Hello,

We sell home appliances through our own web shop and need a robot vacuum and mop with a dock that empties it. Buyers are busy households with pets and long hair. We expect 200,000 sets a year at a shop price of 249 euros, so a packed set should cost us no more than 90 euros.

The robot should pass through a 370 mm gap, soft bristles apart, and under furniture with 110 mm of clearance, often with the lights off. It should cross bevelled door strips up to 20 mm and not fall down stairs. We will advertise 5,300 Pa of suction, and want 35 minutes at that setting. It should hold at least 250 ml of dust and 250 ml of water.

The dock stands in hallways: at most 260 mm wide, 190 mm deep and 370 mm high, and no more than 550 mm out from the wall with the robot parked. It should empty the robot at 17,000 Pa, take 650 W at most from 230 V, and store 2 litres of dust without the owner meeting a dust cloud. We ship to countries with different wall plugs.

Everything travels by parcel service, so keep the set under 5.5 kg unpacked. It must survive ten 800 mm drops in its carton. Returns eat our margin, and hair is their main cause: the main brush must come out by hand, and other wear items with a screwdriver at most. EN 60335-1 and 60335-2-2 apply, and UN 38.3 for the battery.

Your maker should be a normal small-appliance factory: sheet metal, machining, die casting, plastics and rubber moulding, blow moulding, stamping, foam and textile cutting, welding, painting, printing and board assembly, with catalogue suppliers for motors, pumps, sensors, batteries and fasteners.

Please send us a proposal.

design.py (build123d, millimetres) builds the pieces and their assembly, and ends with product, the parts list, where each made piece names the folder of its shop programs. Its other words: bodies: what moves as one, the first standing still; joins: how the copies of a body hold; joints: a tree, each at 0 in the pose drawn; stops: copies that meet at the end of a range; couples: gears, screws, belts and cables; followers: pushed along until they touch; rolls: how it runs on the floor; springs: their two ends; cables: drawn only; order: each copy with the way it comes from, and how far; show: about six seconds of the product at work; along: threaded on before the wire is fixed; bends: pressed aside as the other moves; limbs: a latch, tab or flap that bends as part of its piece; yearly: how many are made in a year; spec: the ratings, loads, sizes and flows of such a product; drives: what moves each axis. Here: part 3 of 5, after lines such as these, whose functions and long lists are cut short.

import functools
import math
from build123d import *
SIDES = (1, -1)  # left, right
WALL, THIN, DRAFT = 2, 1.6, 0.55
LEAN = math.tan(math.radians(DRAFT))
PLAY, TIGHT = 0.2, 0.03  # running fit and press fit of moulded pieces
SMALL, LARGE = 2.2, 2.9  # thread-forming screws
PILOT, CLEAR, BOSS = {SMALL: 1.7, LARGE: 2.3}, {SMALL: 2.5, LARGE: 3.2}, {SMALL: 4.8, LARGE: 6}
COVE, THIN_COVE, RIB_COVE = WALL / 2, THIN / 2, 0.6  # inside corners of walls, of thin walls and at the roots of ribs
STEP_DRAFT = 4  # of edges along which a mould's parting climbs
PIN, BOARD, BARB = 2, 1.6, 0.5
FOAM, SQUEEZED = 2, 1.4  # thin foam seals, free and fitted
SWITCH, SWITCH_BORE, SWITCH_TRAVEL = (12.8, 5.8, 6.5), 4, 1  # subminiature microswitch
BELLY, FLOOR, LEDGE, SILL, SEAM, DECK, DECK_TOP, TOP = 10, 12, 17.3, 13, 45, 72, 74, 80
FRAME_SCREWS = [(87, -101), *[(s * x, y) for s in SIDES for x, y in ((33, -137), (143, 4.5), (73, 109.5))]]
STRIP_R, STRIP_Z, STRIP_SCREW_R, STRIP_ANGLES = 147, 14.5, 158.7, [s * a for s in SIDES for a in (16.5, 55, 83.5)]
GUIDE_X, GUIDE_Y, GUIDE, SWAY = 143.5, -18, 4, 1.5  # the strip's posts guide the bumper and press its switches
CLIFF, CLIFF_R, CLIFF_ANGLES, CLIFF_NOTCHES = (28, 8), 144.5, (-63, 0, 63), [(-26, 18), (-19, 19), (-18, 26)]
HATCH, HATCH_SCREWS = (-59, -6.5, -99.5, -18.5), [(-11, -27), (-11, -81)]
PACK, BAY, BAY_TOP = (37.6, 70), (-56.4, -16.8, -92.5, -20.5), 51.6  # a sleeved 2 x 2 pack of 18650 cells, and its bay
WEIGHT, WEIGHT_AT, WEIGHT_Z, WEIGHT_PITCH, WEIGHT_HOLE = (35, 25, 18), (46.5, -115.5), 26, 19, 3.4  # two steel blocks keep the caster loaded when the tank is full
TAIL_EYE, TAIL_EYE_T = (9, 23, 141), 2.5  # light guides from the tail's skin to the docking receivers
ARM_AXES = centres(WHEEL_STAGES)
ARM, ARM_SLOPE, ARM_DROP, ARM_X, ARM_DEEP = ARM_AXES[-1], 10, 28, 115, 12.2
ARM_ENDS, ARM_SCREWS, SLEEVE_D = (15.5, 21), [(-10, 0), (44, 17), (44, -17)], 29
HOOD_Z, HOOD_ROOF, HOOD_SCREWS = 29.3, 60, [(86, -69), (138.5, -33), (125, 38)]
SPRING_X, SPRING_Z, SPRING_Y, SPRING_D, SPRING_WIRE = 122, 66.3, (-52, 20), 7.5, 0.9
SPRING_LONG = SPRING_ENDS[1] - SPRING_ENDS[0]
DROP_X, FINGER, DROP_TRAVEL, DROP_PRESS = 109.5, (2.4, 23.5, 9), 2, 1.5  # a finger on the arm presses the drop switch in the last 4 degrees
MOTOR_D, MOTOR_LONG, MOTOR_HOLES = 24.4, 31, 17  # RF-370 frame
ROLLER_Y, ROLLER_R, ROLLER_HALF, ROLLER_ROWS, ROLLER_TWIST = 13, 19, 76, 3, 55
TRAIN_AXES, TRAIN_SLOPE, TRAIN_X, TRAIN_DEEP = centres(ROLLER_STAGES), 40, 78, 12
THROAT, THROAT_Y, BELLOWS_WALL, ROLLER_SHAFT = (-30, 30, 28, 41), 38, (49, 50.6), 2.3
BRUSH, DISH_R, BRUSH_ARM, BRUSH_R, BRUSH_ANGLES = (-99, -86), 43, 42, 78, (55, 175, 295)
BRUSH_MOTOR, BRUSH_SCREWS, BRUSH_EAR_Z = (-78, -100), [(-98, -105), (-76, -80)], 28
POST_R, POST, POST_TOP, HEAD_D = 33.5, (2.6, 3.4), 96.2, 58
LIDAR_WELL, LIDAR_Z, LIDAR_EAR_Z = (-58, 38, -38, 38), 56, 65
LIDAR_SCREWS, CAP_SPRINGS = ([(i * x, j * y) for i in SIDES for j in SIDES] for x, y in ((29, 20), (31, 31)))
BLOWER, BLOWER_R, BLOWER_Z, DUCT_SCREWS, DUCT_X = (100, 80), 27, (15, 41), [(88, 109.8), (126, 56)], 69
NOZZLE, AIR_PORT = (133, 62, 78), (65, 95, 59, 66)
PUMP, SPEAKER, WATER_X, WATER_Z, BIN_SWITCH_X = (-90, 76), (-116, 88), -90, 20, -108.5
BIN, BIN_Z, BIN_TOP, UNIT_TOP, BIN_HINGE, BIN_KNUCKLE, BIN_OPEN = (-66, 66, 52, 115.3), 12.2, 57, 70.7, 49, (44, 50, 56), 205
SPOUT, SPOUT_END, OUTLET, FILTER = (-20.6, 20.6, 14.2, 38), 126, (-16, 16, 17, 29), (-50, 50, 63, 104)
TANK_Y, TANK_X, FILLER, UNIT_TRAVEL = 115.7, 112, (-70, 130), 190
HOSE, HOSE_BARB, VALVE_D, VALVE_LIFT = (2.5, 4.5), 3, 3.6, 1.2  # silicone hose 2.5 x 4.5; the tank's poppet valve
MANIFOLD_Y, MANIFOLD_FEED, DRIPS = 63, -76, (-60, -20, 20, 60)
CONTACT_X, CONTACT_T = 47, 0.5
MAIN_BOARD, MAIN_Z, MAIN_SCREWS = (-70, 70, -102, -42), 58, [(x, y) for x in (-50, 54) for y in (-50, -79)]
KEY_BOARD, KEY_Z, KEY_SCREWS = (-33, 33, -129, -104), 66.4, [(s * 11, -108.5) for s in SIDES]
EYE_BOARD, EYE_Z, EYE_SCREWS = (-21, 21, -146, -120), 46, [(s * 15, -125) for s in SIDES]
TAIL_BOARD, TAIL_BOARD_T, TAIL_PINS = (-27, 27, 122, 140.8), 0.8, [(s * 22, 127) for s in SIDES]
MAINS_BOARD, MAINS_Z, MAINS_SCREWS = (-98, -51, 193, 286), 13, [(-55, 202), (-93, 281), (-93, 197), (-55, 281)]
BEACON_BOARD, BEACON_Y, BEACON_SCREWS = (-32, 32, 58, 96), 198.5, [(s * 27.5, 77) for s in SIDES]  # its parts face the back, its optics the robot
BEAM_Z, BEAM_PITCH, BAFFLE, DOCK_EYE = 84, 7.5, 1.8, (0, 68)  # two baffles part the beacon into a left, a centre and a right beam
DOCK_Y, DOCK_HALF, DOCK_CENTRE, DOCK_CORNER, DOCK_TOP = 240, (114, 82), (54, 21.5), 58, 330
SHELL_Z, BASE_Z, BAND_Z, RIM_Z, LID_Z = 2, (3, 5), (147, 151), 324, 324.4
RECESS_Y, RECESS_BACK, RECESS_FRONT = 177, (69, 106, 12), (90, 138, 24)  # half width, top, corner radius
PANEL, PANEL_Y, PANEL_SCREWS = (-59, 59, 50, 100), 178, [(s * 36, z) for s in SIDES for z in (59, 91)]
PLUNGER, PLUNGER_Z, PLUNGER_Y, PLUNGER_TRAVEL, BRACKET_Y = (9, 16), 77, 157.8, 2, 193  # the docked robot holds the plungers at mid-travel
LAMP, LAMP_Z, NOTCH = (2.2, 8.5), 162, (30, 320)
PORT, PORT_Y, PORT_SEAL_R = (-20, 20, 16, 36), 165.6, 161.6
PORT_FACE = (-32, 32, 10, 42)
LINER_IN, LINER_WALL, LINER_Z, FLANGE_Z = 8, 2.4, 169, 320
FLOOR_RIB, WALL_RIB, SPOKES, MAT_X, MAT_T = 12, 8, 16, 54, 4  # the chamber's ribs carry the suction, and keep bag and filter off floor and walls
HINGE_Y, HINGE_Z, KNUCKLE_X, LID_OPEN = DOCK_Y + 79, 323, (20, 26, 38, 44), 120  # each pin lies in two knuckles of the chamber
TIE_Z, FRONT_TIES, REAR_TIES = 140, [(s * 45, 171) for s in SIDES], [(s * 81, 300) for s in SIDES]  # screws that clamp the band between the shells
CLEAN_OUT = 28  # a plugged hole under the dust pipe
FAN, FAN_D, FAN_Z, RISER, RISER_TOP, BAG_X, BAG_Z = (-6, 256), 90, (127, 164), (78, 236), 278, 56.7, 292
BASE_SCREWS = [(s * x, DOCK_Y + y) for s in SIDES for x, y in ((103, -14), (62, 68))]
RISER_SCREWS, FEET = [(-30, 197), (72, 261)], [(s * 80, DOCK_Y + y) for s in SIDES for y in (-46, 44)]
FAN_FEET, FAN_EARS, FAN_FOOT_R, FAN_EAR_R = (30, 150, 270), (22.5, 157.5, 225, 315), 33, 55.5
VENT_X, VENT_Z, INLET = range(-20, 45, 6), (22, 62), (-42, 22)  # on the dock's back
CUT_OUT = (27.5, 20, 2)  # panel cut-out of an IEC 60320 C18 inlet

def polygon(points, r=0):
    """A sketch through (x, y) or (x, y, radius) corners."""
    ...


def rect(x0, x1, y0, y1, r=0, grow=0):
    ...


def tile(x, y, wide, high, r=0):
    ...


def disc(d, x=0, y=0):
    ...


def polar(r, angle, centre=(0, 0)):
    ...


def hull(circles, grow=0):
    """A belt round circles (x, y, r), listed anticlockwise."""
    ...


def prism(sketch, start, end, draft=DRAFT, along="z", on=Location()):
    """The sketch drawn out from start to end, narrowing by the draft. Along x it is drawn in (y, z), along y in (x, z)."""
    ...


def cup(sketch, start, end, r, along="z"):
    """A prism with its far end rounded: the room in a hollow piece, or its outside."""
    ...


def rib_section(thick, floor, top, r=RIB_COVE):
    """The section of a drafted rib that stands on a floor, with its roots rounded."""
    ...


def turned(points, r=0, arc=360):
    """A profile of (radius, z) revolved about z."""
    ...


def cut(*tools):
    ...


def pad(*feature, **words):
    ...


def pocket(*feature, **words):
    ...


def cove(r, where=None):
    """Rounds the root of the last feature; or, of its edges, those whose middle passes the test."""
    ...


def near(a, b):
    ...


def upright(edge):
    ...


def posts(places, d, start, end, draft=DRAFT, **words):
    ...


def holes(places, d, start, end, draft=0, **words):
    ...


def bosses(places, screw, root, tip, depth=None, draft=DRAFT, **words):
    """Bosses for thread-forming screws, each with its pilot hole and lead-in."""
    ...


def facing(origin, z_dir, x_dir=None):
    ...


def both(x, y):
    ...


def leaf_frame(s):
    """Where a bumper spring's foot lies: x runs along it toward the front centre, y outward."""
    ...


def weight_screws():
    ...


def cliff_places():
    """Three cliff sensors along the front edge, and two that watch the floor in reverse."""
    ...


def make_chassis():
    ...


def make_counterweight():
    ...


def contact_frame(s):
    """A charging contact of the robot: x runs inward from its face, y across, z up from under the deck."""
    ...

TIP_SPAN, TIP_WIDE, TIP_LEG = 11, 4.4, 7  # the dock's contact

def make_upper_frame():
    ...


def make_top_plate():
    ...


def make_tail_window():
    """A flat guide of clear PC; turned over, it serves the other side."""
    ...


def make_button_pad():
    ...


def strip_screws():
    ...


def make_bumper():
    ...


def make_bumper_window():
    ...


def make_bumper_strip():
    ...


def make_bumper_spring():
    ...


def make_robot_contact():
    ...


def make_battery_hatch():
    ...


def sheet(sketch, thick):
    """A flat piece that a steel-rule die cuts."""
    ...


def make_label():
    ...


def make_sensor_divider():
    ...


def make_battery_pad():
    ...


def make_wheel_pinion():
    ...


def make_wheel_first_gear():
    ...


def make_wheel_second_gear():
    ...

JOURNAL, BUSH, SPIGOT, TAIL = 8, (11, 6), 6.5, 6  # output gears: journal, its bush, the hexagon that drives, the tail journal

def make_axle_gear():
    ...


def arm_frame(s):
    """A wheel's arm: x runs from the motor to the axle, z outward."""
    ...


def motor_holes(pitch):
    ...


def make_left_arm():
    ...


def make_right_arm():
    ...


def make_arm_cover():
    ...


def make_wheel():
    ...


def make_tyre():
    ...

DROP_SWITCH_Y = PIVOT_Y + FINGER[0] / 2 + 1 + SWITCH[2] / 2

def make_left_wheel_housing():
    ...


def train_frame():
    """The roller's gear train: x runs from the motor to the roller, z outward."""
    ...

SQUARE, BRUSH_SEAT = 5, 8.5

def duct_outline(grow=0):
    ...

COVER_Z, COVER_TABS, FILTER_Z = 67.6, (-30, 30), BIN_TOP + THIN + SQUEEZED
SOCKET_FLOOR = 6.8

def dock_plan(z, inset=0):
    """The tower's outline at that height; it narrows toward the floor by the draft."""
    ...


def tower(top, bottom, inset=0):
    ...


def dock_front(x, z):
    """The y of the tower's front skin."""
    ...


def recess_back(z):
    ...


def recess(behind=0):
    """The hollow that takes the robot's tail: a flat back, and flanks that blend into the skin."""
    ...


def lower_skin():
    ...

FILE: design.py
def front_openings():
    """The panel's seat and opening, and the dust port."""
    return [prism(rect(*PANEL, 8.2, PLAY), RECESS_Y - 1, PANEL_Y, 0, "y"), *[prism(sketch, RECESS_Y, PANEL_Y + 4, 0, "y") for sketch in (rect(*PANEL, 5, -3), rect(*PORT, 4, WALL))]]


def back_openings():
    """The exhaust's vents and the mains inlet's cut-out."""
    return [prism(sketch, DOCK_Y + 70, DOCK_Y + 90, 0, "y") for sketch in (*(hull([(x, z, 1.4) for z in VENT_Z]) for x in VENT_X), tile(*INLET, *CUT_OUT))]


def toward_skin(x, y, radius):
    """The plan of a lug from that place out through the nearest wall."""
    way = Vector(math.copysign(max(abs(x) - DOCK_CENTRE[0], 0), x), y - DOCK_Y - math.copysign(DOCK_CENTRE[1], y - DOCK_Y)).normalized() * 15
    return hull([(x, y, radius), (x + way.X, y + way.Y, radius)])


def flutes(grow=0):
    """A channel up each rear corner, whose roof carries a screw boss"""
    return [prism(toward_skin(*p, 4.8 + grow), -1, TIE_Z - 13 + grow) for p in REAR_TIES]


@functools.cache
def lower_room():
    """The room in the lower shell, rounded where the channels meet the wall."""
    with BuildPart() as room:
        add(tower(BAND_Z[0] + 1, 0, WALL))
        cut(*flutes(WALL))
        fillet(room.edges(Select.NEW).filter_by_position(Axis.Z, 1, BAND_Z[0]), COVE)
    return room.part


def make_dock_lower_shell():
    with BuildPart() as shell:
        add(lower_skin() - recess())
        cut(lower_room() - recess(2.3) - [prism(disc(BOSS[LARGE] + 0.6, *p), TIE_Z - 30, TIE_Z) for p in FRONT_TIES], *flutes())
        holes(FRONT_TIES, PILOT[LARGE], TIE_Z, TIE_Z - 15, DRAFT)
        bosses(REAR_TIES, LARGE, TIE_Z - 11, TIE_Z, 11)
        for x, y in BASE_SCREWS:
            way = Vector(x - math.copysign(DOCK_CENTRE[0], x), (y - DOCK_Y - DOCK_CENTRE[1]) * (y > DOCK_Y)).normalized() * 15
            add(prism(hull([(x, y, 4), (x + way.X, y + way.Y, 4)]), BASE_Z[1], BASE_Z[1] + WALL, 0) & tower(20, 0, 1))
        posts(BASE_SCREWS, BOSS[LARGE] + 0.2, BASE_Z[1] + WALL, BASE_Z[1] + 10)
        holes(BASE_SCREWS, PILOT[LARGE], BASE_Z[1], BASE_Z[1] + 10)
        cut(*front_openings(), *back_openings())
    return shell.part


def fan_points(angles, radius):
    return [polar(radius, a, FAN) for a in angles]


@functools.cache
def make_dock_base():
    low, high = BASE_Z
    screws = [*BASE_SCREWS, *fan_points(FAN_FEET, FAN_FOOT_R)]
    with BuildPart() as base:
        pad(dock_plan(low, WALL + PLAY) - rect(-120, 120, 100, recess_back(low) + 2.6), low, high, 0)
        bosses(MAINS_SCREWS, SMALL, high, MAINS_Z)
        bosses(RISER_SCREWS, LARGE, high, high + 9, 9)
        pad(disc(86, *FAN) - disc(83, *FAN), high, high + 2.5, 0)  # locates the motor shell
        holes(screws, CLEAR[LARGE], low, high)
        holes([RISER], CLEAN_OUT, low, high)
        cut(*flutes(WALL + PLAY))
        fillet(base.edges(Select.NEW).filter_by(upright), COVE)
    return base.part


def make_clean_out_plug():
    """Pulled by its tab from below; the suction draws its flange tight."""
    (low, high), r = BASE_Z, CLEAN_OUT / 2
    with BuildPart() as plug:
        add(turned([(0, low - 2.2), (r + 3.5, low - 2.2), (r + 3.5, low), (r + 0.2, low), (r + 0.2, high), (r + 0.7, high + 0.3), (r - 0.5, high + 2), (r - 2.2, high + 2), (r - 2.4, low + 1), (0, low + 1)]))
        pad(hull([(0, r, 5), (0, r + 7, 5)]), low - 2.2, low - 0.8, 0)
    return plug.part


def make_dock_band():
    low, high = BAND_Z
    with BuildPart() as band:
        add(tower(high, low))
        for start, end in ((high, high + 3), (low, low - 3)):  # tongues that locate both shells
            pad(dock_plan(start, WALL + 0.1), start, end, 1)
        pocket(dock_plan(high, WALL + 1.4), high + 3, low - 3, 1.5)
    return band.part


def lamp_outline(grow=0):
    return hull([(0, LAMP_Z + s * (LAMP[1] - LAMP[0]) / 2, LAMP[0] / 2) for s in SIDES], grow)


def lamp_slot():
    return prism(lamp_outline(), DOCK_Y - 90, DOCK_Y - 70, 0, "y")


LID_STOP_HALF, LID_STOP_T, LID_STOP_Z = 19, 3, HINGE_Z - 3 * math.tan(math.radians(LID_OPEN / 2))  # the open lid leans on a shelf of the chamber, which also holds its pins
HINGE_NOTCH = (56, LID_STOP_Z - 0.6)
LUG_R, LUG_Z = 4.8, BAND_Z[1] + 3.3  # the lugs of the screws that clamp the band


def rim_notches(reach=90):
    """The finger notch in front; behind, the notch for the hinge, and a deeper one for the lid's stop."""
    half, low = NOTCH
    finger = prism(polygon([(-half - 1, RIM_Z + 1), (3 - half, low, 4), (half - 3, low, 4), (half + 1, RIM_Z + 1)]), DOCK_Y - reach, DOCK_Y - 70, 0, "y")
    hinge = (HINGE_NOTCH, (LID_STOP_HALF + 0.5, LID_STOP_Z - LID_STOP_T - PLAY))
    return [finger, *(prism(rect(-x, x, DOCK_Y + 70, DOCK_Y + reach), z, RIM_Z + 1, -STEP_DRAFT) for x, z in hinge)]


@functools.cache
def make_dock_upper_shell():
    with BuildPart() as shell:
        add(tower(RIM_Z, BAND_Z[1]))
        cut(tower(RIM_Z, BAND_Z[1], WALL), tower(RIM_Z, FLANGE_Z, 1.1))
        cut(*rim_notches(), lamp_slot())
        ties = [*FRONT_TIES, *REAR_TIES]
        add([prism(toward_skin(*p, LUG_R), LUG_Z, LUG_Z + WALL, 0) & tower(RIM_Z, BAND_Z[1], 1) for p in ties])
        posts(ties, 2 * LUG_R, LUG_Z, TIE_Z)
        holes(ties, 6.6, LUG_Z + WALL, TIE_Z + WALL, DRAFT)
        holes(ties, CLEAR[LARGE], TIE_Z, TIE_Z + WALL)
    return shell.part


LAMP_Y = dock_front(0, LAMP_Z)


def make_light_pipe():
    with BuildPart() as pipe:
        pad(lamp_outline(-0.03), LAMP_Y + 2.2, LAMP_Y, 0, "y")
        pad(lamp_outline(1.8), LAMP_Y + 2.05, LAMP_Y + 3.6, 0, "y")
        posts([(0, LAMP_Z)], 5.4, LAMP_Y + 3.6, LAMP_Y + 7.6, along="y")
        holes([(0, LAMP_Z)], 3.1, LAMP_Y + 7.6, LAMP_Y + 3.2, along="y")
    return pipe.part


def pipe(wide):
    """A section of the dust pipe that rises to the bag."""
    return tile(*RISER, wide, wide, wide / 2 - 8)


def pipe_wide(z):
    return 34 - 2 * (z - LINER_Z) * LEAN


CHAMBER_FLOOR = LINER_Z + LINER_WALL
MAT_Z, RIB_TOP = CHAMBER_FLOOR + FLOOR_RIB, FLANGE_Z - 6
SPOKE_FRAMES = [Pos(*FAN) * Rot(0, 0, 360 * (k + 0.5) / SPOKES) for k in range(SPOKES)]  # the last one runs through the dust pipe


def chamber_knuckles():
    """From and to, along x."""
    return [(s * a, s * b) for s in SIDES for a, b in ((KNUCKLE_X[0], KNUCKLE_X[1] - PLAY), (KNUCKLE_X[2] + PLAY, KNUCKLE_X[3]))]


def rib_frames():
    """Where each spoke but the last meets the wall; x points inward, square to the wall."""
    wall, crest = (dock_plan(MAT_Z, LINER_IN + LINER_WALL + deep).outer_wire() for deep in (0, WALL_RIB))
    feet = [wall.closest_points(frame * Edge.make_line((0, 0), (130, 0)))[0] for frame in SPOKE_FRAMES[:-1]]
    return [facing(foot, (0, 0, 1), crest.closest_points(foot)[0] - foot) for foot in feet]


def wall_ribs():
    """One at the end of each spoke but the last; they taper toward the top."""
    room = prism(dock_plan(LINER_Z, LINER_IN + LINER_WALL + WALL_RIB), LINER_Z, FLANGE_Z, -1.5)
    return [prism(rect(-6, WALL_RIB + 3, -1.85, 1.85), LINER_Z + 1, RIB_TOP, on=frame) - room for frame in rib_frames()]


def chamber_room():
    """The room between the wall's ribs, rounded at their roots and along the floor."""
    with BuildPart() as room:
        add(tower(RIB_TOP, CHAMBER_FLOOR, LINER_IN + LINER_WALL))
        cut(*wall_ribs())
        fillet(room.edges(Select.NEW).filter_by(upright), RIB_COVE)
        fillet(room.faces().sort_by(Axis.Z)[0].edges(), RIB_COVE - 0.1)
    return room.part


def chamber_flange():
    with BuildPart() as collar:
        pad(dock_plan(FLANGE_Z, 1.3) - rect(-HINGE_NOTCH[0], HINGE_NOTCH[0], HINGE_Y - 2.8, 400), FLANGE_Z, FLANGE_Z + WALL, 0)
        add(tower(FLANGE_Z, FLANGE_Z - 3, LINER_IN))
        cove(LINER_WALL / 2, lambda p: near(p.Z, FLANGE_Z))
    return collar.part


@functools.cache
def make_bag_chamber():
    flange, foot, spoke = FLANGE_Z + WALL, LID_STOP_Z - LID_STOP_T, 1.9
    inside = tower(FLANGE_Z, LINER_Z, LINER_IN + 1)
    with BuildPart() as liner:
        add(tower(FLANGE_Z, LINER_Z, LINER_IN))
        # each knuckle stands on a rib down the back; their twins stiffen the front
        ribs = [prism(tile((start + end) / 2, DOCK_Y, 3.4, 170), flange - 0.5, LINER_Z + 20) for start, end in chamber_knuckles()]
        ribs += [prism(rect(x - 1, x + 1, HINGE_Y - 7, HINGE_Y + 2), foot + 1, foot - 30) for x in (-12, 0, 12)]  # under the shelf
        add([rib & tower(flange, LINER_Z, WALL + 0.6) for rib in ribs])
        fillet(liner.edges(Select.NEW).filter_by_position(Axis.Z, LINER_Z, FLANGE_Z - 1), RIB_COVE)
        add(chamber_flange())
        for start, end in chamber_knuckles():
            pad(hull([(HINGE_Y, HINGE_Z, 2.4), (HINGE_Y - 3.4, FLANGE_Z + 1, 1)]), start, end, 0, "x")
            holes([(HINGE_Y, HINGE_Z)], PIN - TIGHT, start, end, along="x")
        shelf = polygon([(HINGE_Y - 7, foot), (HINGE_Y + 4, foot), (HINGE_Y + 4, LID_STOP_Z), (HINGE_Y - 2.6, LID_STOP_Z), (HINGE_Y - 2.8, flange), (HINGE_Y - 7, flange)])
        add(prism(shelf, -KNUCKLE_X[0], KNUCKLE_X[0], 0, "x") & prism(rect(-LID_STOP_HALF, LID_STOP_HALF, DOCK_Y, 400) & dock_plan(flange), flange, foot))
        cut(tower(flange, RIB_TOP, LINER_IN + LINER_WALL), chamber_room())
        pad(pipe(pipe_wide(LINER_Z)), LINER_Z, RISER_TOP)
        cove(COVE)
        add(prism(rect(RISER[0] - FAN[0], 130, -1.6, 1.6), LINER_Z + 1, RISER_TOP - 10, on=SPOKE_FRAMES[-1]) & inside)  # braces the pipe
        fillet(liner.edges(Select.NEW).filter_by(upright), RIB_COVE - 0.2)
        add([prism(rib_section(spoke - 2 * LINER_WALL * LEAN, CHAMBER_FLOOR, MAT_Z), 20, 130, 0, "x", on=frame) & inside for frame in SPOKE_FRAMES])
        holes([FAN], 62, LINER_Z, CHAMBER_FLOOR + 1)
        posts([FAN], 26, LINER_Z, MAT_Z)
        add([prism(rect(11.5, 32, -spoke / 2, spoke / 2), LINER_Z, MAT_Z, on=frame) for frame in SPOKE_FRAMES])  # the spokes are the grid over the blower
        cut(cup(disc(22, *FAN), MAT_Z, CHAMBER_FLOOR, COVE))
        add(prism(rib_section(1.8, CHAMBER_FLOOR, MAT_Z + MAT_T), 150, 330, 0, "y", on=Pos(MAT_X + 0.9, 0)) & inside)  # the filter ends at this wall
        pad(pipe(RISER_SOCKET + 3.6), LINER_Z, LINER_Z - 9)  # socket for the riser
        cove(THIN_COVE, lambda p: near(p.Z, LINER_Z))
        pocket(pipe(RISER_SOCKET + 0.2), LINER_Z - 9, LINER_Z)
        pocket(pipe(pipe_wide(LINER_Z) - 3.6), LINER_Z, RISER_TOP)
        holes(fan_points(FAN_EARS, FAN_EAR_R), CLEAR[LARGE], LINER_Z, CHAMBER_FLOOR)
        holes([BAG_LEAD], LEAD_HOLE, LINER_Z, CHAMBER_FLOOR)
    return liner.part


RISER_SOCKET, RISER_GASKET = 38.4, (3.5, 2.6)  # the gasket free and fitted
BAG_LEAD, LEAD_HOLE, COLLAR = (76, 263), 8, (50, 44, 2)  # the hole passes a two-pin JST PH plug; the bag's card collar: width, height, thickness
HOLDER_FACE, HOLDER_TOP = BAG_X + COLLAR[2] - 0.3 + SQUEEZED, BAG_Z + 22
BAG_SWITCH, HOLDER_BACK = (RISER[1] + 21, RISER_TOP + 0.4), HOLDER_FACE + WALL
LID_SWITCH, LID_MAGNET, MAGNET = (77, 242), (77, 226), (6, 3)
LID_SWITCH_Z, LID_SWITCH_TRAVEL, MAGNET_GAP = HOLDER_TOP + 2.5, (-3, 1.5), 2.2  # switch and magnets leave the lid room to bend under suction


def make_lid_gasket():
    return sheet(dock_plan(FLANGE_Z, 5.8) - dock_plan(FLANGE_Z, LINER_IN + LINER_WALL), 3)


@functools.cache
def make_dock_lid():
    under = DOCK_TOP - WALL
    with BuildPart() as lid:
        pad(dock_plan(RIM_Z), LID_Z, DOCK_TOP, 2)
        fillet(lid.faces().sort_by(Axis.Z)[-1].edges(), 1.5)
        pocket(dock_plan(RIM_Z, WALL), LID_Z, under, 2)
        pad(dock_plan(RIM_Z, 7.2) - dock_plan(RIM_Z, 8.5), under, FLANGE_Z + WALL + 2)  # presses the gasket
        pad(dock_plan(RIM_Z, 4) - dock_plan(RIM_Z, 5.2) - rect(-HINGE_NOTCH[0], HINGE_NOTCH[0], DOCK_Y, 400), under, FLANGE_Z + WALL + PLAY)  # lands on the chamber under suction
        for x in range(-88, 89, 22):  # ribs that carry the 17 kPa
            add(prism(tile(x, DOCK_Y, 1.2, 170), under, FLANGE_Z - 3) & tower(DOCK_TOP, FLANGE_Z - 4, LINER_IN + LINER_WALL + 1))
        posts([LID_MAGNET], MAGNET[0] + 2.5, under, HOLDER_TOP + MAGNET[1] + MAGNET_GAP)
        holes([LID_MAGNET], MAGNET[0] + 0.12, HOLDER_TOP + MAGNET[1] + MAGNET_GAP, under, DRAFT)
        pad(tile(*LID_MAGNET, 1, MAGNET[0] + 1), under, HOLDER_TOP + 2 * MAGNET[1] + MAGNET_GAP)
        for s in SIDES:
            pocket(rect(s * (KNUCKLE_X[0] - 0.4), s * (KNUCKLE_X[3] + 0.4), HINGE_Y - 2, HINGE_Y + 6), LID_Z, under - 1.5, 0)
            pad(polygon([(HINGE_Y - 2.4, HINGE_Z - 2.4, 2.3), (HINGE_Y + 2.4, HINGE_Z - 2.4, 2.3), (HINGE_Y + 2.4, LID_Z), (HINGE_Y + 1, under + 0.5), (HINGE_Y - 2.5, under + 0.5)]), s * KNUCKLE_X[1], s * KNUCKLE_X[2], 0, "x")
            holes([(HINGE_Y, HINGE_Z)], PIN + PLAY, s * KNUCKLE_X[1], s * KNUCKLE_X[2], along="x")
    return lid.part


def make_collar_seal():
    return sheet(disc(36) - disc(26), FOAM)


def bag_ports():
    return [prism(disc(26, RISER[1], BAG_Z + 2), BAG_X, RISER[0] - 5, along="x"), prism(disc(3, *BAG_SWITCH), BAG_X + 1, HOLDER_BACK + 0.5, 0, "x")]


def make_bag_holder():
    """The elbow on the dust pipe, with rails for the bag's collar."""
    y, foot, top, half = RISER[1], RISER_TOP - 8, HOLDER_TOP, COLLAR[0] / 2
    rail = [(3.8, 0.3), (3.8, 2.4), (-2.4, 2.4), (-2.4, -2), (-0.3, -2), (-0.3, 0.3, RIB_COVE)]
    with BuildPart() as holder:
        pad(pipe(35.6), foot, top)
        pad(rect(HOLDER_FACE - 0.2, HOLDER_BACK, y - half - 2.4, y + half + 2.4), foot, top)
        for s in SIDES:
            pad(polygon([(BAG_X + u, y + s * (half + v), *r) for u, v, *r in rail]), foot, top - 8)
        pad(rect(BAG_X - 2.4, HOLDER_FACE + 1, y - half - 2.4, y + half + 2.4), foot, foot + WALL, 0)
        cove(RIB_COVE, lambda p: near(p.X, HOLDER_FACE - 0.2) and near(p.Z, foot + WALL) and near(p.Y, y))
        pad(rect(HOLDER_FACE + 1, HOLDER_BACK + 9, y + 10, y + half), foot, foot + WALL, 0)  # shelf of the bag switch
        pad(disc(MAGNET[0] + 2.5, *LID_MAGNET) - disc(MAGNET[0] + 0.1, *LID_MAGNET), top, top + WALL, 0)
        add([prism(tile(LID_SWITCH[0] + s * 1.9, LID_SWITCH[1], 1.4, SWITCH[0]), top, LID_SWITCH_Z, 0) for s in SIDES])  # carry the lid switch
        pocket(pipe(pipe_wide(RISER_TOP) + 0.3), foot, RISER_TOP)
        cut(cup(pipe(pipe_wide(RISER_TOP) - 1.2), RISER_TOP, top - WALL, COVE))
        cut(*bag_ports())
    return holder.part


def make_motor_shell():
    ledge, high = FAN_Z[0] - 5, BASE_Z[1]
    upper, lower = FAN_D / 2 + 4, 39.4
    profile = [(lower + 1.8, high), (lower + 1.8 + (ledge - high) * LEAN, ledge - WALL), (upper + 1.8, ledge - WALL), (upper + 2.3, LINER_Z), (upper + 0.5, LINER_Z), (upper, ledge),
               (lower + (ledge - high) * LEAN, ledge), (lower, high + WALL), (FAN_FOOT_R - 5, high + WALL), (FAN_FOOT_R - 5, high)]
    with BuildPart() as shell:
        add(Pos(*FAN) * turned(profile))
        for angle in FAN_EARS:
            pad(rect(upper + 1.2, FAN_EAR_R - 2, -1, 1), LINER_Z, LINER_Z - 10, on=Pos(*FAN) * Rot(0, 0, angle))
        bosses(fan_points(FAN_EARS, FAN_EAR_R), LARGE, LINER_Z - 10, LINER_Z, 10, draft=-DRAFT)
        posts(fan_points(FAN_FEET, FAN_FOOT_R), BOSS[LARGE] + 0.2, high + WALL, high + 10)
        holes(fan_points(FAN_FEET, FAN_FOOT_R), PILOT[LARGE], high, high + 10)
        cut(*exhaust_windows(FAN[1] + 20, FAN[1] + 50))
    return shell.part


def exhaust_windows(y0, y1):
    return [prism(tile(FAN[0] + x, z, 12, high, 2), y0, y1, 0, "y") for x, z, high in ((-15, 33, 26), (0, 33, 26), (15, 33, 26), (-15, 58, 8))]


@functools.cache
def make_motor_ring():
    radius = FAN_D / 2
    with BuildPart() as ring:
        add(turned([(radius - 7, 0), (radius + 4, 0), (radius + 4, 11), (radius, 11), (radius, 5), (radius - 3.2, 5), (radius - 3.6, 5.8), (radius - 4.6, 5.8), (radius - 5, 5), (radius - 7, 5)]))  # its bead seals on the motor
    return ring.part


def make_blower_filter():
    """A washable mat on the chamber's spokes, lifted out after the bag."""
    notches = [frame * rect(-2, WALL_RIB, -1.9, 1.9) for frame in rib_frames()]
    return sheet(dock_plan(MAT_Z, LINER_IN + LINER_WALL) - rect(MAT_X, 130, 150, 330) - notches, MAT_T)


def make_dock_muffler():
    with BuildPart() as foam:
        add(turned([(30, 0), (39.5, 0), (39.8, 33), (30.5, 33)]))
    return foam.part


RISER_FRONT, RISER_EAR_Z = PANEL_Y + 4.2, BASE_Z[1] + 9


def riser_plan(grow=0):
    (x, y), front = RISER, RISER_FRONT
    return polygon([(-25 - grow, front - grow, 2), (30, front - grow, 20), (x + 19 + grow, y - 24 - grow, 14), (x + 19 + grow, y + 19 + grow, 11 + grow), (x - 19 - grow, y + 19 + grow, 11 + grow), (x - 22 - grow, y - 18 + grow, 8), (-25 - grow, 207 + grow, 10)])


def riser_port():
    return prism(rect(*PORT, 2), PANEL_Y + 3, PANEL_Y + 7, 0, "y")


def riser_ears():
    return [hull([(x, y, 3.6), (*root, 3.6)]) for (x, y), root in zip(RISER_SCREWS, ((-22, 197), (74, 250)))]


@functools.cache
def make_riser_duct():
    foot, roof = BASE_Z[1] + SQUEEZED, PORT[3] + 6
    with BuildPart() as duct:
        pad(riser_plan(), foot, roof)
        pad(pipe(36), roof, LINER_Z - RISER_GASKET[1])
        for ear in riser_ears():
            pad(ear, RISER_EAR_Z, RISER_EAR_Z + WALL, 0)
        cut(cup(riser_plan(-1.8), foot, roof - 1.8, THIN_COVE))
        pocket(pipe(32.4), roof - 2, LINER_Z)
        holes(RISER_SCREWS, CLEAR[LARGE], RISER_EAR_Z, RISER_EAR_Z + 3)
        cut(riser_port())
    return duct.part


def make_riser_gasket():
    return sheet(pipe(RISER_SOCKET) - pipe(30), RISER_GASKET[0])


def make_riser_foot_gasket():
    return sheet(riser_plan(0.8) - riser_plan(-1.9), FOAM)


def make_dust_port():
    """A snout in the shell's opening; its face carries the foam on which the robot's tail seals."""
    shell = polygon([(recess_back(0), 0), (190, 0), (190, 50), (recess_back(50), 50)])
    with BuildPart() as port:
        pad(rect(*PORT_FACE, 7), PORT_Y, PANEL_Y + 1, along="y")
        cut(cup(rect(*PORT_FACE, 5.4, -THIN), PANEL_Y + 1, PORT_Y + THIN, THIN_COVE, "y"))
        pocket(shell, -40, 40, 0, "x")
        pad(rect(*PORT, 3.9, 1.9), PORT_Y + THIN, PANEL_Y + WALL, along="y")
        cove(RIB_COVE, lambda p: near(p.Y, PORT_Y + THIN))
        pocket(rect(*PORT, 2), PORT_Y, PANEL_Y + WALL, along="y")
    return port.part


def make_port_seal():
    """Moulded foam, hollowed to the robot's tail, which squeezes it by a third."""
    with BuildPart() as seal:
        pad(rect(*PORT_FACE, 7), PORT_Y, PORT_Y - 10, 1, "y")
        pocket(rect(*PORT, 2), PORT_Y, PORT_Y - 10, -1, "y")
        pocket(disc(2 * PORT_SEAL_R), 0, 50, 0)
        pocket(disc(2 * (PORT_SEAL_R + 0.6)), 0, BIN_Z, 0)  # the chassis stands prouder than the tank
    return seal.part


def make_port_gasket():
    return sheet(rect(*PORT, 6, 4.5) - rect(*PORT, 2), 2.6)


def plunger_outline(x=0, z=0, grow=0):
    return hull([(x, z + s * (PLUNGER[1] - PLUNGER[0]) / 2, PLUNGER[0] / 2) for s in SIDES], grow)


def make_dock_panel():
    with BuildPart() as panel:
        pad(rect(*PANEL, 8), PANEL_Y, PANEL_Y - THIN, 0, "y")
        pad(rect(*PANEL, 4.8, -3.2) - rect(*PANEL, 3.6, -4.4), PANEL_Y, PANEL_Y + 1.5, 0, "y")
        for s in SIDES:
            pad(plunger_outline(s * CONTACT_X, PLUNGER_Z, 1.8), PANEL_Y - THIN, PANEL_Y - 11, 1, "y")
            cove(RIB_COVE, lambda p: near(p.Y, PANEL_Y - THIN))
            pocket(plunger_outline(s * CONTACT_X, PLUNGER_Z, 0.3), PANEL_Y, PANEL_Y - 11, along="y")
        bosses(PANEL_SCREWS, SMALL, PANEL_Y, BRACKET_Y, 13, along="y")
    return panel.part


@functools.cache
def make_plunger():
    """Along z from its nose; the contact's legs pass through the nose, and the spring lies inside."""
    flange = PANEL_Y - PLUNGER_Y + PLUNGER_TRAVEL
    with BuildPart() as plunger:
        pad(plunger_outline(), flange, 0)
        fillet(plunger.faces().sort_by(Axis.Z)[0].edges(), 0.6)
        pad(plunger_outline(grow=1.3), flange, flange + WALL, 0)
        pocket(plunger_outline(grow=-1.2), flange + WALL, WALL)
        for s in SIDES:
            pocket(rect(-TIP_WIDE / 2 - 0.1, TIP_WIDE / 2 + 0.1, s * (TIP_SPAN / 2 - CONTACT_T), s * (TIP_SPAN / 2 + 0.5)), 0, WALL, 0)
    return plunger.part


def make_contact_bracket():
    """Clamps the panel to the shell; carries the plungers' springs and the beacon board."""
    with BuildPart() as bracket:
        pad(rect(*PANEL, 8), BRACKET_Y, BRACKET_Y + WALL, 0, "y")
        for x in (-20, 20):
            for z in (PANEL[2] + 1.2, PANEL[3] - 1.2):
                pad(tile(x, z, 24, 2), BRACKET_Y, recess_back(z) + 2.3, along="y")
        bosses(BEACON_SCREWS, SMALL, BRACKET_Y + WALL, BEACON_Y, 6, along="y")
        pocket(tile(0, BEAM_Z, 26, 8, 1), BRACKET_Y, BRACKET_Y + WALL, 0, "y")
        pocket(tile(*DOCK_EYE, 14, 10, 1), BRACKET_Y, BRACKET_Y + WALL, 0, "y")
        add([prism(tile(x, BEAM_Z, BAFFLE, 14), BRACKET_Y + WALL, PANEL_Y + PLAY, along="y") for x, _ in both(BEAM_PITCH / 2, 0)])
        for s in SIDES:
            posts([(s * CONTACT_X, PLUNGER_Z)], 3.6, BRACKET_Y, BRACKET_Y - 22, along="y")
            pad(tile(s * (CONTACT_X + 5), PLUNGER_Z, 1.6, 7), BRACKET_Y, PANEL_Y + WALL + 2 * PLUNGER_TRAVEL, along="y")  # the plunger's stop
            holes([(s * CONTACT_X, PLUNGER_Z - 10)], 4, BRACKET_Y, BRACKET_Y + WALL, along="y")
        holes(PANEL_SCREWS, CLEAR[SMALL], BRACKET_Y, BRACKET_Y + WALL, along="y")
    return bracket.part


# ---------------------------------------------------------------- bare boards, each round its own centre
def middle_of(box):
    return (box[0] + box[1]) / 2, (box[2] + box[3]) / 2


def bare_board(box, screws, thick=BOARD):
    x, y = middle_of(box)
    with BuildPart() as board:
        with BuildSketch():
            RectangleRounded(box[1] - box[0], box[3] - box[2], 2)
            with Locations(*[(u - x, v - y) for u, v in screws]):
                Circle(2.7 / 2, mode=Mode.SUBTRACT)
        extrude(amount=thick)
    return board.part


def make_main_board():
    return bare_board(MAIN_BOARD, MAIN_SCREWS)


def make_button_board():
    return bare_board(KEY_BOARD, KEY_SCREWS)


def make_sensor_board():
    return bare_board(EYE_BOARD, EYE_SCREWS)


def make_tail_board():
    return bare_board(TAIL_BOARD, TAIL_PINS, TAIL_BOARD_T)


def make_mains_board():
    return bare_board(MAINS_BOARD, MAINS_SCREWS)


def make_beacon_board():
    return bare_board(BEACON_BOARD, BEACON_SCREWS)


# ---------------------------------------------------------------- bought parts, to their outer sizes
def lathe_form(points, r=0):
    with BuildPart() as part:
        add(turned(points, r))
    return part.part


def tube(outer, bore, length):
    return lathe_form([(bore / 2, 0), (outer / 2, 0), (outer / 2, length), (bore / 2, length)])


def spring(wire, outer, length):
    return tube(outer, outer - 2 * wire, length)


def make_suspension_spring():
    half = SPRING_WIRE / 2 - 0.02
    hooks = [(0, z, (SPRING_D - SPRING_WIRE) / 2) for z in (SPRING_D / 2, SPRING_LONG - SPRING_D / 2)]
    with BuildPart() as coil:
        add(Pos(0, 0, SPRING_D) * spring(SPRING_WIRE, SPRING_D, SPRING_LONG - 2 * SPRING_D))
        pad((hull(hooks, half) - hull(hooks, -half)).face(), -half, half, 0, "y")
    return coil.part


def dowel(d, length):
    return lathe_form([(0, 0), (d / 2 - 0.2, 0), (d / 2, 0.2), (d / 2, length - 0.2), (d / 2 - 0.2, length), (0, length)])


@functools.cache
def pan_screw(d, length, tapping=True):
    head, high = {2.2: (4.2, 1.83), 2.5: (5, 2.1), 2.9: (5.5, 2.4), 3: (5.6, 2.4)}[d]
    tip = [(0.1 * d, -length), (d / 2, 0.8 * d - length)] if tapping else [(0.38 * d, -length), (d / 2, 0.12 * d - length)]
    with BuildPart() as screw:
        add(turned([(0, -length), *tip, (d / 2, 0), (head / 2, 0), (head / 2, high * 0.55), (head / 3, high), (0, high)]))
        pocket(tile(0, 0, d, d / 4) + tile(0, 0, d / 4, d), high * 0.4, high, 0)
    return screw.part


def can_motor(d, length, collar, shaft, pitch, thread, encoder=False):
    """Face on z = 0, shaft toward +z."""
    with BuildPart() as motor:
        add(turned([(0, -length), (d / 2, -length, 0.8), (d / 2, 0, 0.8), (collar / 2, 0), (collar / 2, THIN), (0, THIN)]))
        if encoder:
            posts([(0, 0)], 8, -length, -length - 1, 0)
            posts([(0, 0)], d - 2, -length - 1, -length - 2.2, 0)
            pad(tile(-9, 0, 2.6, 8), -length - 2.2, -length - 5.5, 0)
        else:
            add([prism(tile(0, s * 10, 2.8, 0.5), -length, -length - 3, 0) for s in SIDES])
        holes([(0, 0)], shaft + 0.06, THIN, -length - 3)
        holes(motor_holes(pitch), thread, 0, -4)
    return motor.part


@functools.cache
def make_wheel_motor():
    return can_motor(MOTOR_D, MOTOR_LONG, 6.4, PIN, MOTOR_HOLES, 3, encoder=True)


@functools.cache
def make_wheel_rotor():
    end = -MOTOR_LONG - 3
    return lathe_form([(0, end - 2.5), (7, end - 2.5), (7, end), (PIN / 2, end), (PIN / 2, 6.8), (0, 6.8)])


def make_roller_motor():
    return can_motor(27.7, 32.6, 10, ROLLER_SHAFT, 16, 2.5)


def make_roller_rotor():
    return lathe_form([(0, -34), (ROLLER_SHAFT / 2, -34), (ROLLER_SHAFT / 2, 6.8), (0, 6.8)])


def make_brush_gearmotor():
    low = LEDGE + 2.2
    with BuildPart() as unit:
        pad(hull([(*BRUSH, 14), (*BRUSH_MOTOR, 12.5)]), low, 33, 0)
        posts([BRUSH_MOTOR], MOTOR_D, 33, 53, 0)
        for place in BRUSH_SCREWS:
            pad(hull([(*place, 3), (-88, -93, 3)]), BRUSH_EAR_Z, BRUSH_EAR_Z + WALL, 0)
        holes(BRUSH_SCREWS, 5.6, low, BRUSH_EAR_Z)
        holes(BRUSH_SCREWS, 5, BRUSH_EAR_Z + WALL, 34)
        holes(BRUSH_SCREWS, CLEAR[SMALL], low, 34)
        holes([BRUSH], 7.1, low, 30)
    return unit.part


def make_brush_shaft():
    with BuildPart() as shaft:
        posts([(0, 0)], 7, 15, 30, 0)
        pad(tile(0, 0, SQUARE, SQUARE, 0.5), BRUSH_SEAT, 15, 0)
        holes([(0, 0)], 3, BRUSH_SEAT, BRUSH_SEAT + 9)
    return shaft.part


@functools.cache
def make_cliff_sensor():
    with BuildPart() as sensor:
        pad(tile(0, 0, *CLIFF, 1), 0, 8, 0)
        pad(tile(0, 0, CLIFF[0] + 3, 4), 4.5, 6, 0)
        pocket(tile(0, 0, CLIFF[0] - 1.6, CLIFF[1] - 1.6, 0.6), 0, 0.3, 0)
        holes(both(5.5, 0), 5.4, 0, 0.8)
        posts(both(5.5, 0), 4, 0.8, 0.1, 30)
        pocket(tile(0, 0, 0.8, CLIFF[1]), 0, 0.5, 0)
    return sensor.part


@functools.cache
def switch_body(high=SWITCH[2], bore=SWITCH_BORE):
    """Its plunger works along z."""
    with BuildPart() as switch:
        pad(tile(0, 0, *SWITCH[:2]), 0, high, 0)
        holes([(0, 0)], 2.5, high, high - bore)
    return switch.part


def pressed_plunger(stands_out):
    with BuildPart() as plunger:
        low, high = SWITCH[2] - SWITCH_BORE, SWITCH[2] + stands_out
        add(turned([(0, low), (1.2, low), (1.2, high, 0.9), (0, high)]))
    return plunger.part


LIDAR_MOTOR = (-44, 0)

def make_lidar_base():
    top = DECK - 2
    with BuildPart() as base:
        posts([(0, 0)], HEAD_D + 2, LIDAR_Z, top - 4, 0)
        pad(hull([(0, 0, 14), (*LIDAR_MOTOR, 12.5)]), LIDAR_Z, top - 2, 0)
        posts([LIDAR_MOTOR], 10, top - 2, top + 2.5, 0)
        posts([(0, 0)], 24, top - 4, top, 0)
        for x, y in LIDAR_SCREWS:
            pad(hull([(x, y, 3), (x * 0.7, y * 0.7, 4)]), LIDAR_EAR_Z, LIDAR_EAR_Z + WALL, 0)
        holes(LIDAR_SCREWS, CLEAR[SMALL], LIDAR_Z, top)
        holes([(0, 0)], 15.1, top, top - 7)
    return base.part


def make_lidar_head():
    foot, radius = DECK - 2, HEAD_D / 2
    with BuildPart() as head:
        add(turned([(0, foot - 7), (7.5, foot - 7), (7.5, foot), (radius - 3, foot), (radius - 3, foot + 3), (radius, foot + 3), (radius, 91, 1.5), (0, 91)]))
        for angle, d in ((18, 7), (68, 6)):  # laser and lens
            holes([(0, 84)], d, -radius - 1, -radius + 4, along="y", on=Rot(0, 0, angle))
    return head.part


def make_blower_case():
    low, high = BLOWER_Z
    with BuildPart() as blower:
        posts([BLOWER], 2 * BLOWER_R, low, high, 0)
        pad(rect(BLOWER[0], *NOZZLE), low, high, 0)
        pad(duct_outline(), high - 1.5, high, 0)
        holes([BLOWER], 2 * BLOWER_R - 3, low + 12, high - 1.5)
        pocket(rect(BLOWER[0], *NOZZLE, 0) + rect(BLOWER[0], NOZZLE[0] + 1, *NOZZLE[1:]) & rect(0, 200, NOZZLE[1] + 1.5, NOZZLE[2] - 1.5), low + 12, high - 1.5, 0)
        holes([BLOWER], 24, high - 2, high)
        holes([BLOWER], 3.06, low + 2, low + 12)
    return blower.part


def impeller(radius, low, high, blades, shaft, foot):
    with BuildPart() as rotor:
        posts([(0, 0)], 2 * radius, low, low + 1.2, 0)
        posts([(0, 0)], shaft, foot, high - 2, 0)
        add([prism(rect(radius * 0.3, radius * 0.88, radius * 0.3, radius * 0.3 + 1), low + 1.2, high, 0, on=Rot(0, 0, 360 * k / blades)) for k in range(blades)])
    return rotor.part


def make_blower_impeller():
    return impeller(BLOWER_R - 4.5, BLOWER_Z[0] + 13, BLOWER_Z[1] - 2.5, 9, 3, BLOWER_Z[0] + 2)


def make_dock_motor():
    low, high = FAN_Z
    radius = FAN_D / 2
    with BuildPart() as motor:
        add(turned([(0, 52), (14, 52), (14, 62), (30, 66), (30, low - 14), (37, low - 6), (37, low), (radius, low), (radius, high, 2), (17, high), (17, high - 1), (radius - 1, high - 1), (radius - 1, low + 14), (0, low + 14)]))
        pad(tile(0, 0, 72, 12), 68, 80, 0)  # brush holders
        holes([(0, 0)], 8.06, 56, low + 14)
        cut(*[prism(tile(33, 0, 5, 14), low - 12, low + 15, 0, on=Rot(0, 0, a)) for a in range(30, 360, 60)])
    return motor.part


def make_dock_rotor():
    return impeller(FAN_D / 2 - 4, FAN_Z[0] + 17, FAN_Z[1] - 3, 9, 8, 56)


def make_battery():
    with BuildPart() as pack:
        pad(tile(0, PACK[0] / 2, PACK[0], PACK[0], PACK[0] / 4), -PACK[1] / 2, PACK[1] / 2, 0, "y")
    return pack.part


def make_pump():
    with BuildPart() as pump:
        pad(tile(0, 0, 20, 16, 1), 0, 16, 0)
        posts([(0, 0)], 15.4, 16, 38, 0)
        posts([(0, WATER_Z - FLOOR)], HOSE_BARB, -14, 14, 0, along="y")
        holes([(0, WATER_Z - FLOOR)], 1.8, -14, 14, along="y")
    return pump.part


def make_check_valve():
    """A cartridge in the tank's spigot; its own spring shuts it when the tank is drawn out."""
    return lathe_form([(1.3, 0), (VALVE_D / 2 + TIGHT, 0), (VALVE_D / 2 + TIGHT, 8.4), (HOSE_BARB / 2, 8.4), (HOSE_BARB / 2, 13), (0.9, 13), (0.9, 6), (1.3, 6)])


def make_valve_poppet():
    with BuildPart() as stem:
        pad(disc(2.5) & tile(0, 0, 3, 0.6), 6 - SOCKET_FLOOR, 5, 0)
    return stem.part


TEE = (-14, 122, SPOUT[3] + 4.7)  # on the crown of the tunnel that parts the tank, so that the pump draws from both sides


def make_hose_tee():
    with BuildPart() as tee:
        pad(tile(0, 0, 6, 6), -2.5, 2.5, 0)
        for along, start, end in (("x", -9, 9), ("y", 0, 9)):
            posts([(0, 0)], HOSE_BARB, start, end, 0, along=along)
        for along, start, end in (("x", -9, 9), ("y", 0, 9)):
            holes([(0, 0)], 1.8 if along == "x" else 1.6, start, end, along=along)
    return tee.part


def hose(radius, *corners):
    with BuildPart() as length:
        with BuildLine() as way:
            FilletPolyline(*corners, radius=radius)
        with BuildSketch(Plane(corners[0], z_dir=Vector(corners[1]) - Vector(corners[0]))):
            Circle(HOSE[1] / 2)
            Circle(HOSE[0] / 2, mode=Mode.SUBTRACT)
        sweep(path=way.wire())
    return length.part


PICK_UP_X, PICK_UP_Z = 32, BIN_Z + THIN + 1.2


def make_pump_hose():
    feed = MANIFOLD_FEED, MANIFOLD_Y
    return hose(7, (PUMP[0], PUMP[1] - 9, WATER_Z), (PUMP[0], 52, WATER_Z), (-86, 50, 42), (*feed, 42), (*feed, FLOOR + 1))


def make_valve_hose():
    x, y, z = TEE
    return hose(6, (WATER_X, TANK_Y + 2.8, WATER_Z), (WATER_X, 129, WATER_Z), (-66, 129, WATER_Z), (-45, y, z), (x - 3.5, y, z))


def make_left_pick_up():
    x, y, z = TEE
    return hose(7, (x + 3.5, y, z), (PICK_UP_X, y, z), (PICK_UP_X, y, PICK_UP_Z))


def make_right_pick_up():
    x, y, z = TEE
    return hose(5.5, (x, y + 3.5, z), (x, y + 15, z), (-PICK_UP_X, y + 15, z), (-PICK_UP_X, y + 15, PICK_UP_Z))


def make_lead_grommet():
    """Slit, so that it goes round a lead that already has its plug."""
    r = LEAD_HOLE / 2
    return lathe_form([(1, -1.4), (r - 0.1, -1.4), (r + 0.6, 0), (r + 0.15, 0), (r + 0.15, LINER_WALL), (r + 1.5, LINER_WALL), (r + 1.5, LINER_WALL + 1.2), (1, LINER_WALL + 1.2)])


def make_indicator():
    with BuildPart() as led:
        add(turned([(0, 0), (1.9, 0), (1.9, 1), (1.5, 1), (1.5, 5.16, 1.45), (0, 5.16)]))
        add([prism(tile(s * 1.25, 0, 0.5, 0.5), 0, -4, 0) for s in SIDES])
    return led.part


def make_speaker():
    return lathe_form([(0, 0), (6, 0), (11.5, 0), (11.5, 6), (10, 6), (4, 4.5), (0, 5.2)])


def make_filter():
    seat = FILTER_Z
    with BuildPart() as pleats:
        pad(rect(*FILTER, 2, -PLAY), seat - 7, seat, 0)
        pad(rect(*FILTER, 3, 2.5), seat, seat + 2, 0)
        cut(*[prism(polygon([(x - 1.8, seat + 2), (x, seat - 5), (x + 1.8, seat + 2)]), FILTER[2] + 2, FILTER[3] - 2, 0, "y") for x in range(-46, 47, 4)])
    return pleats.part


def make_dust_bag():
    y, foot = RISER[1], RISER_TOP - 6
    plan = lambda inset: polygon([(x, DOCK_Y + s * (59.5 - inset), r - inset) for x, s, r in ((inset - 92, -1, 42), (BAG_X - 3.5 - inset, -1, 14), (BAG_X - 3.5 - inset, 1, 14), (inset - 92, 1, 42))])
    with BuildPart() as bag:
        pad(plan(0), MAT_Z + MAT_T + 0.6, FLANGE_Z - 4, 0)
        fillet([e for face in (bag.faces().sort_by(Axis.Z)[k] for k in (0, -1)) for e in face.edges()], 6)
        pocket(plan(1.5), MAT_Z + MAT_T + 4.6, FLANGE_Z - 8, 0)
        posts([(y, BAG_Z + 2)], 32, BAG_X - 4.5, BAG_X, 0, along="x")
        pad(rect(y - COLLAR[0] / 2, y + COLLAR[0] / 2, foot, foot + COLLAR[1], 2), BAG_X - 0.3, BAG_X + COLLAR[2] - 0.3, 0, "x")
        pocket(polygon([(BAG_X + 0.5, foot), (BAG_X + 2, foot), (BAG_X + 2, foot + 2.6)]), y - 30, y + 30, 0, "y")  # lead-in past seal and switch
        holes([(y, BAG_Z + 2)], 27, BAG_X - 8, BAG_X + 3, along="x")
    return bag.part


INLET_Y = 2 * DOCK_Y - dock_front(*INLET)
INLET_TURN = math.degrees(math.atan(dock_front(INLET[0] - 0.5, INLET[1]) - dock_front(INLET[0] + 0.5, INLET[1])))  # the back is barrelled


def make_mains_inlet():
    """Its flange lies on z = 0; a barb on each side catches behind the shell's wall."""
    wide, high = CUT_OUT[0] - 0.5, CUT_OUT[1] - 0.4
    with BuildPart() as inlet:
        pad(tile(0, 0, wide, high, 2), -16, 0, 0)
        pad(tile(0, 0, 30.5, 22.5, 2), 0, 2.2, 0)
        for s in SIDES:
            pad(polygon([(s * (wide / 2 + u), z) for u, z in ((-0.2, -2.4), (0.75, -2.4), (-0.2, -8))]), -4, 4, 0, "y")
        pocket(polygon([(s * x, y) for s in SIDES for x, y in ((12, -8), (12, 3), (7, 8))[::s]], 1), 2.2, -14, 0)
        add([prism(tile(s * 7, -2, 2, 4), -14, -1, 0) for s in SIDES])
    return inlet.part

# ---------------------------------------------------------------- places
UP, DOWN, FRONT, REAR = [0, 0, 1], [0, 0, -1], [0, -1, 0], [0, 1, 0]
FLIP = Rot(180, 0, 0)
CAP_SPRING_LONG, LATCH_SPRING_Z, PLUNGER_SPRING_Y = TOP - 2 * WALL - LIDAR_Z, SPOUT[3] + 2.2, PLUNGER_Y + WALL
ROLLER_AT = facing((0, ROLLER_Y, ROLLER_R), (1, 0, 0), (0, *polar(1, -TRAIN_SLOPE)))
CASE_AT = facing((TRAIN_X, 0, 0), (1, 0, 0), REAR)
BIN_SWITCH_AT = facing((BIN_SWITCH_X, TANK_Y - 9.2, FLOOR + SWITCH[0] / 2), REAR, UP)
BAG_SWITCH_AT = facing((HOLDER_BACK + SWITCH[2], *BAG_SWITCH), (-1, 0, 0), UP)
LID_SWITCH_AT = facing((*LID_SWITCH, LID_SWITCH_Z), UP, REAR)
VALVE_AT = facing((WATER_X, TANK_Y - 6, WATER_Z), REAR)
DRIVE_AT = train_frame() * Pos(TRAIN_AXES[3], 0)
INLET_WAY = (*polar(1, 90 + INLET_TURN), 0)


def from_above(places, z):
    return [Pos(*p, z) for p in places]


def from_below(places, z):
    return [Pos(*p, z) * FLIP for p in places]


def on_arms(places, z=0):
    return [arm_frame(s) * Pos(*p, z) for s in SIDES for p in places]


def drop_switch_at(s):
    return facing((s * DROP_X, DROP_SWITCH_Y + SWITCH[2] / 2, HOOD_ROOF + 4.7), FRONT, (1, 0, 0))


def plunger_at(s):
    return facing((s * CONTACT_X, PLUNGER_Y, PLUNGER_Z), REAR, (1, 0, 0))


if __name__ == "__main__":
    small, large, pin = pan_screw(SMALL, 6.5), pan_screw(LARGE, 9.5), dowel(PIN, 16)
    assembly = Compound(children=[
        Pos() * make_chassis(),  # Chassis-1
        Pos() * make_upper_frame(),  # Upper frame-1
        *[p * large for p in from_below(FRAME_SCREWS, SEAM - WALL)],  # Frame screw
        Pos() * make_top_plate(),  # Top plate-1
        Pos() * make_button_pad(),  # Button pad-1
        Pos(0, 0, BELLY) * make_label(),  # Label-1
        Pos() * make_bumper(),  # Bumper-1
        Pos() * make_bumper_window(),  # Bumper window-1
        Pos() * make_bumper_strip(),  # Bumper strip-1
        *[p * small for p in from_below(strip_screws(), STRIP_Z + 1.2)],  # Strip screw
        *[leaf_frame(s) * make_bumper_spring() for s in SIDES],  # Bumper spring
        *[facing((s * GUIDE_X, GUIDE_Y + 14.5, LEDGE + WALL + 6.4), FRONT, UP) * switch_body(8, 7) for s in SIDES],  # Bumper switch
        *[facing((s * GUIDE_X, GUIDE_Y + 8.5, LEDGE + WALL + 6.4), FRONT) * dowel(2.4, 6.5) for s in SIDES],  # Bumper switch plunger
        *[place * make_cliff_sensor() for place in cliff_places()],  # Cliff sensor
        Pos(*middle_of(BAY), FLOOR) * make_battery(),  # Battery-1
        Pos(middle_of(BAY)[0], -69, BAY_TOP - 3) * make_battery_pad(),  # Battery pad-1
        *[p * make_counterweight() for p in from_above(both(*WEIGHT_AT), WEIGHT_Z)],  # Counterweight
        *[p * pan_screw(LARGE, 25) for p in from_above(weight_screws(), WEIGHT_Z + WEIGHT[2])],  # Weight screw
        Pos() * make_battery_hatch(),  # Battery hatch-1
        *[p * large for p in from_below(HATCH_SCREWS, BELLY + 0.9)],  # Hatch screw
        Pos(*middle_of(MAIN_BOARD), MAIN_Z) * make_main_board(),  # Main board-1
        *[p * small for p in from_above(MAIN_SCREWS, MAIN_Z + BOARD)],  # Main board screw
        Pos(*middle_of(KEY_BOARD), KEY_Z) * make_button_board(),  # Button board-1
        *[p * small for p in from_below(KEY_SCREWS, KEY_Z)],  # Button board screw
        Pos(*middle_of(EYE_BOARD), EYE_Z) * make_sensor_board(),  # Sensor board-1
        *[p * small for p in from_above(EYE_SCREWS, EYE_Z + BOARD)],  # Sensor board screw
        facing((-1.5, 0, EYE_Z + BOARD), (1, 0, 0), REAR) * make_sensor_divider(),  # Sensor divider-1
        Pos(*middle_of(TAIL_BOARD), DECK_TOP - TAIL_BOARD_T) * make_tail_board(),  # Tail board-1
        *[Pos(0, 0, DECK_TOP + TAIL_EYE_T / 2) * Rot(0, turn, 0) * make_tail_window() for turn in (0, 180)],  # Tail window
        Pos(*SPEAKER, FLOOR) * make_speaker(),  # Speaker-1
        *[contact_frame(s) * make_robot_contact() for s in SIDES],  # Robot contact
        arm_frame(1) * make_left_arm(),  # Left arm-1
        arm_frame(-1) * make_right_arm(),  # Right arm-1
        *[arm_frame(s) * make_arm_cover() for s in SIDES],  # Arm cover
        *[p * small for p in on_arms(ARM_SCREWS, ARM_DEEP + THIN)],  # Arm screw
        *[arm_frame(s) * make_wheel_motor() for s in SIDES],  # Wheel motor
        *[arm_frame(s) * make_wheel_rotor() for s in SIDES],  # Wheel rotor
        *[p * pan_screw(3, 5, False) for p in on_arms(motor_holes(MOTOR_HOLES), THIN)],  # Wheel motor screw
        *[arm_frame(s) * make_wheel_pinion() for s in SIDES],  # Wheel pinion
        *[p * pin for p in on_arms([(u, 0) for u in ARM_AXES[1:3]], -2)],  # Wheel gear pin
        *[p * make_wheel_first_gear() for p in on_arms([(ARM_AXES[1], 0)])],  # Wheel first gear
        *[p * make_wheel_second_gear() for p in on_arms([(ARM_AXES[2], 0)])],  # Wheel second gear
        *[p * make_axle_gear() for p in on_arms([(ARM, 0)])],  # Axle gear
        *[p * tube(BUSH[0], JOURNAL, BUSH[1]) for p in on_arms([(ARM, 0)], THIN - BUSH[1])],  # Axle bush
        *[p * make_wheel() for p in on_arms([(ARM, 0)])],  # Wheel
        *[p * make_tyre() for p in on_arms([(ARM, 0)])],  # Tyre
        *[p * FLIP * large for p in on_arms([(ARM, 0)], -14)],  # Wheel screw
        Pos() * make_left_wheel_housing(),  # Left wheel housing-1
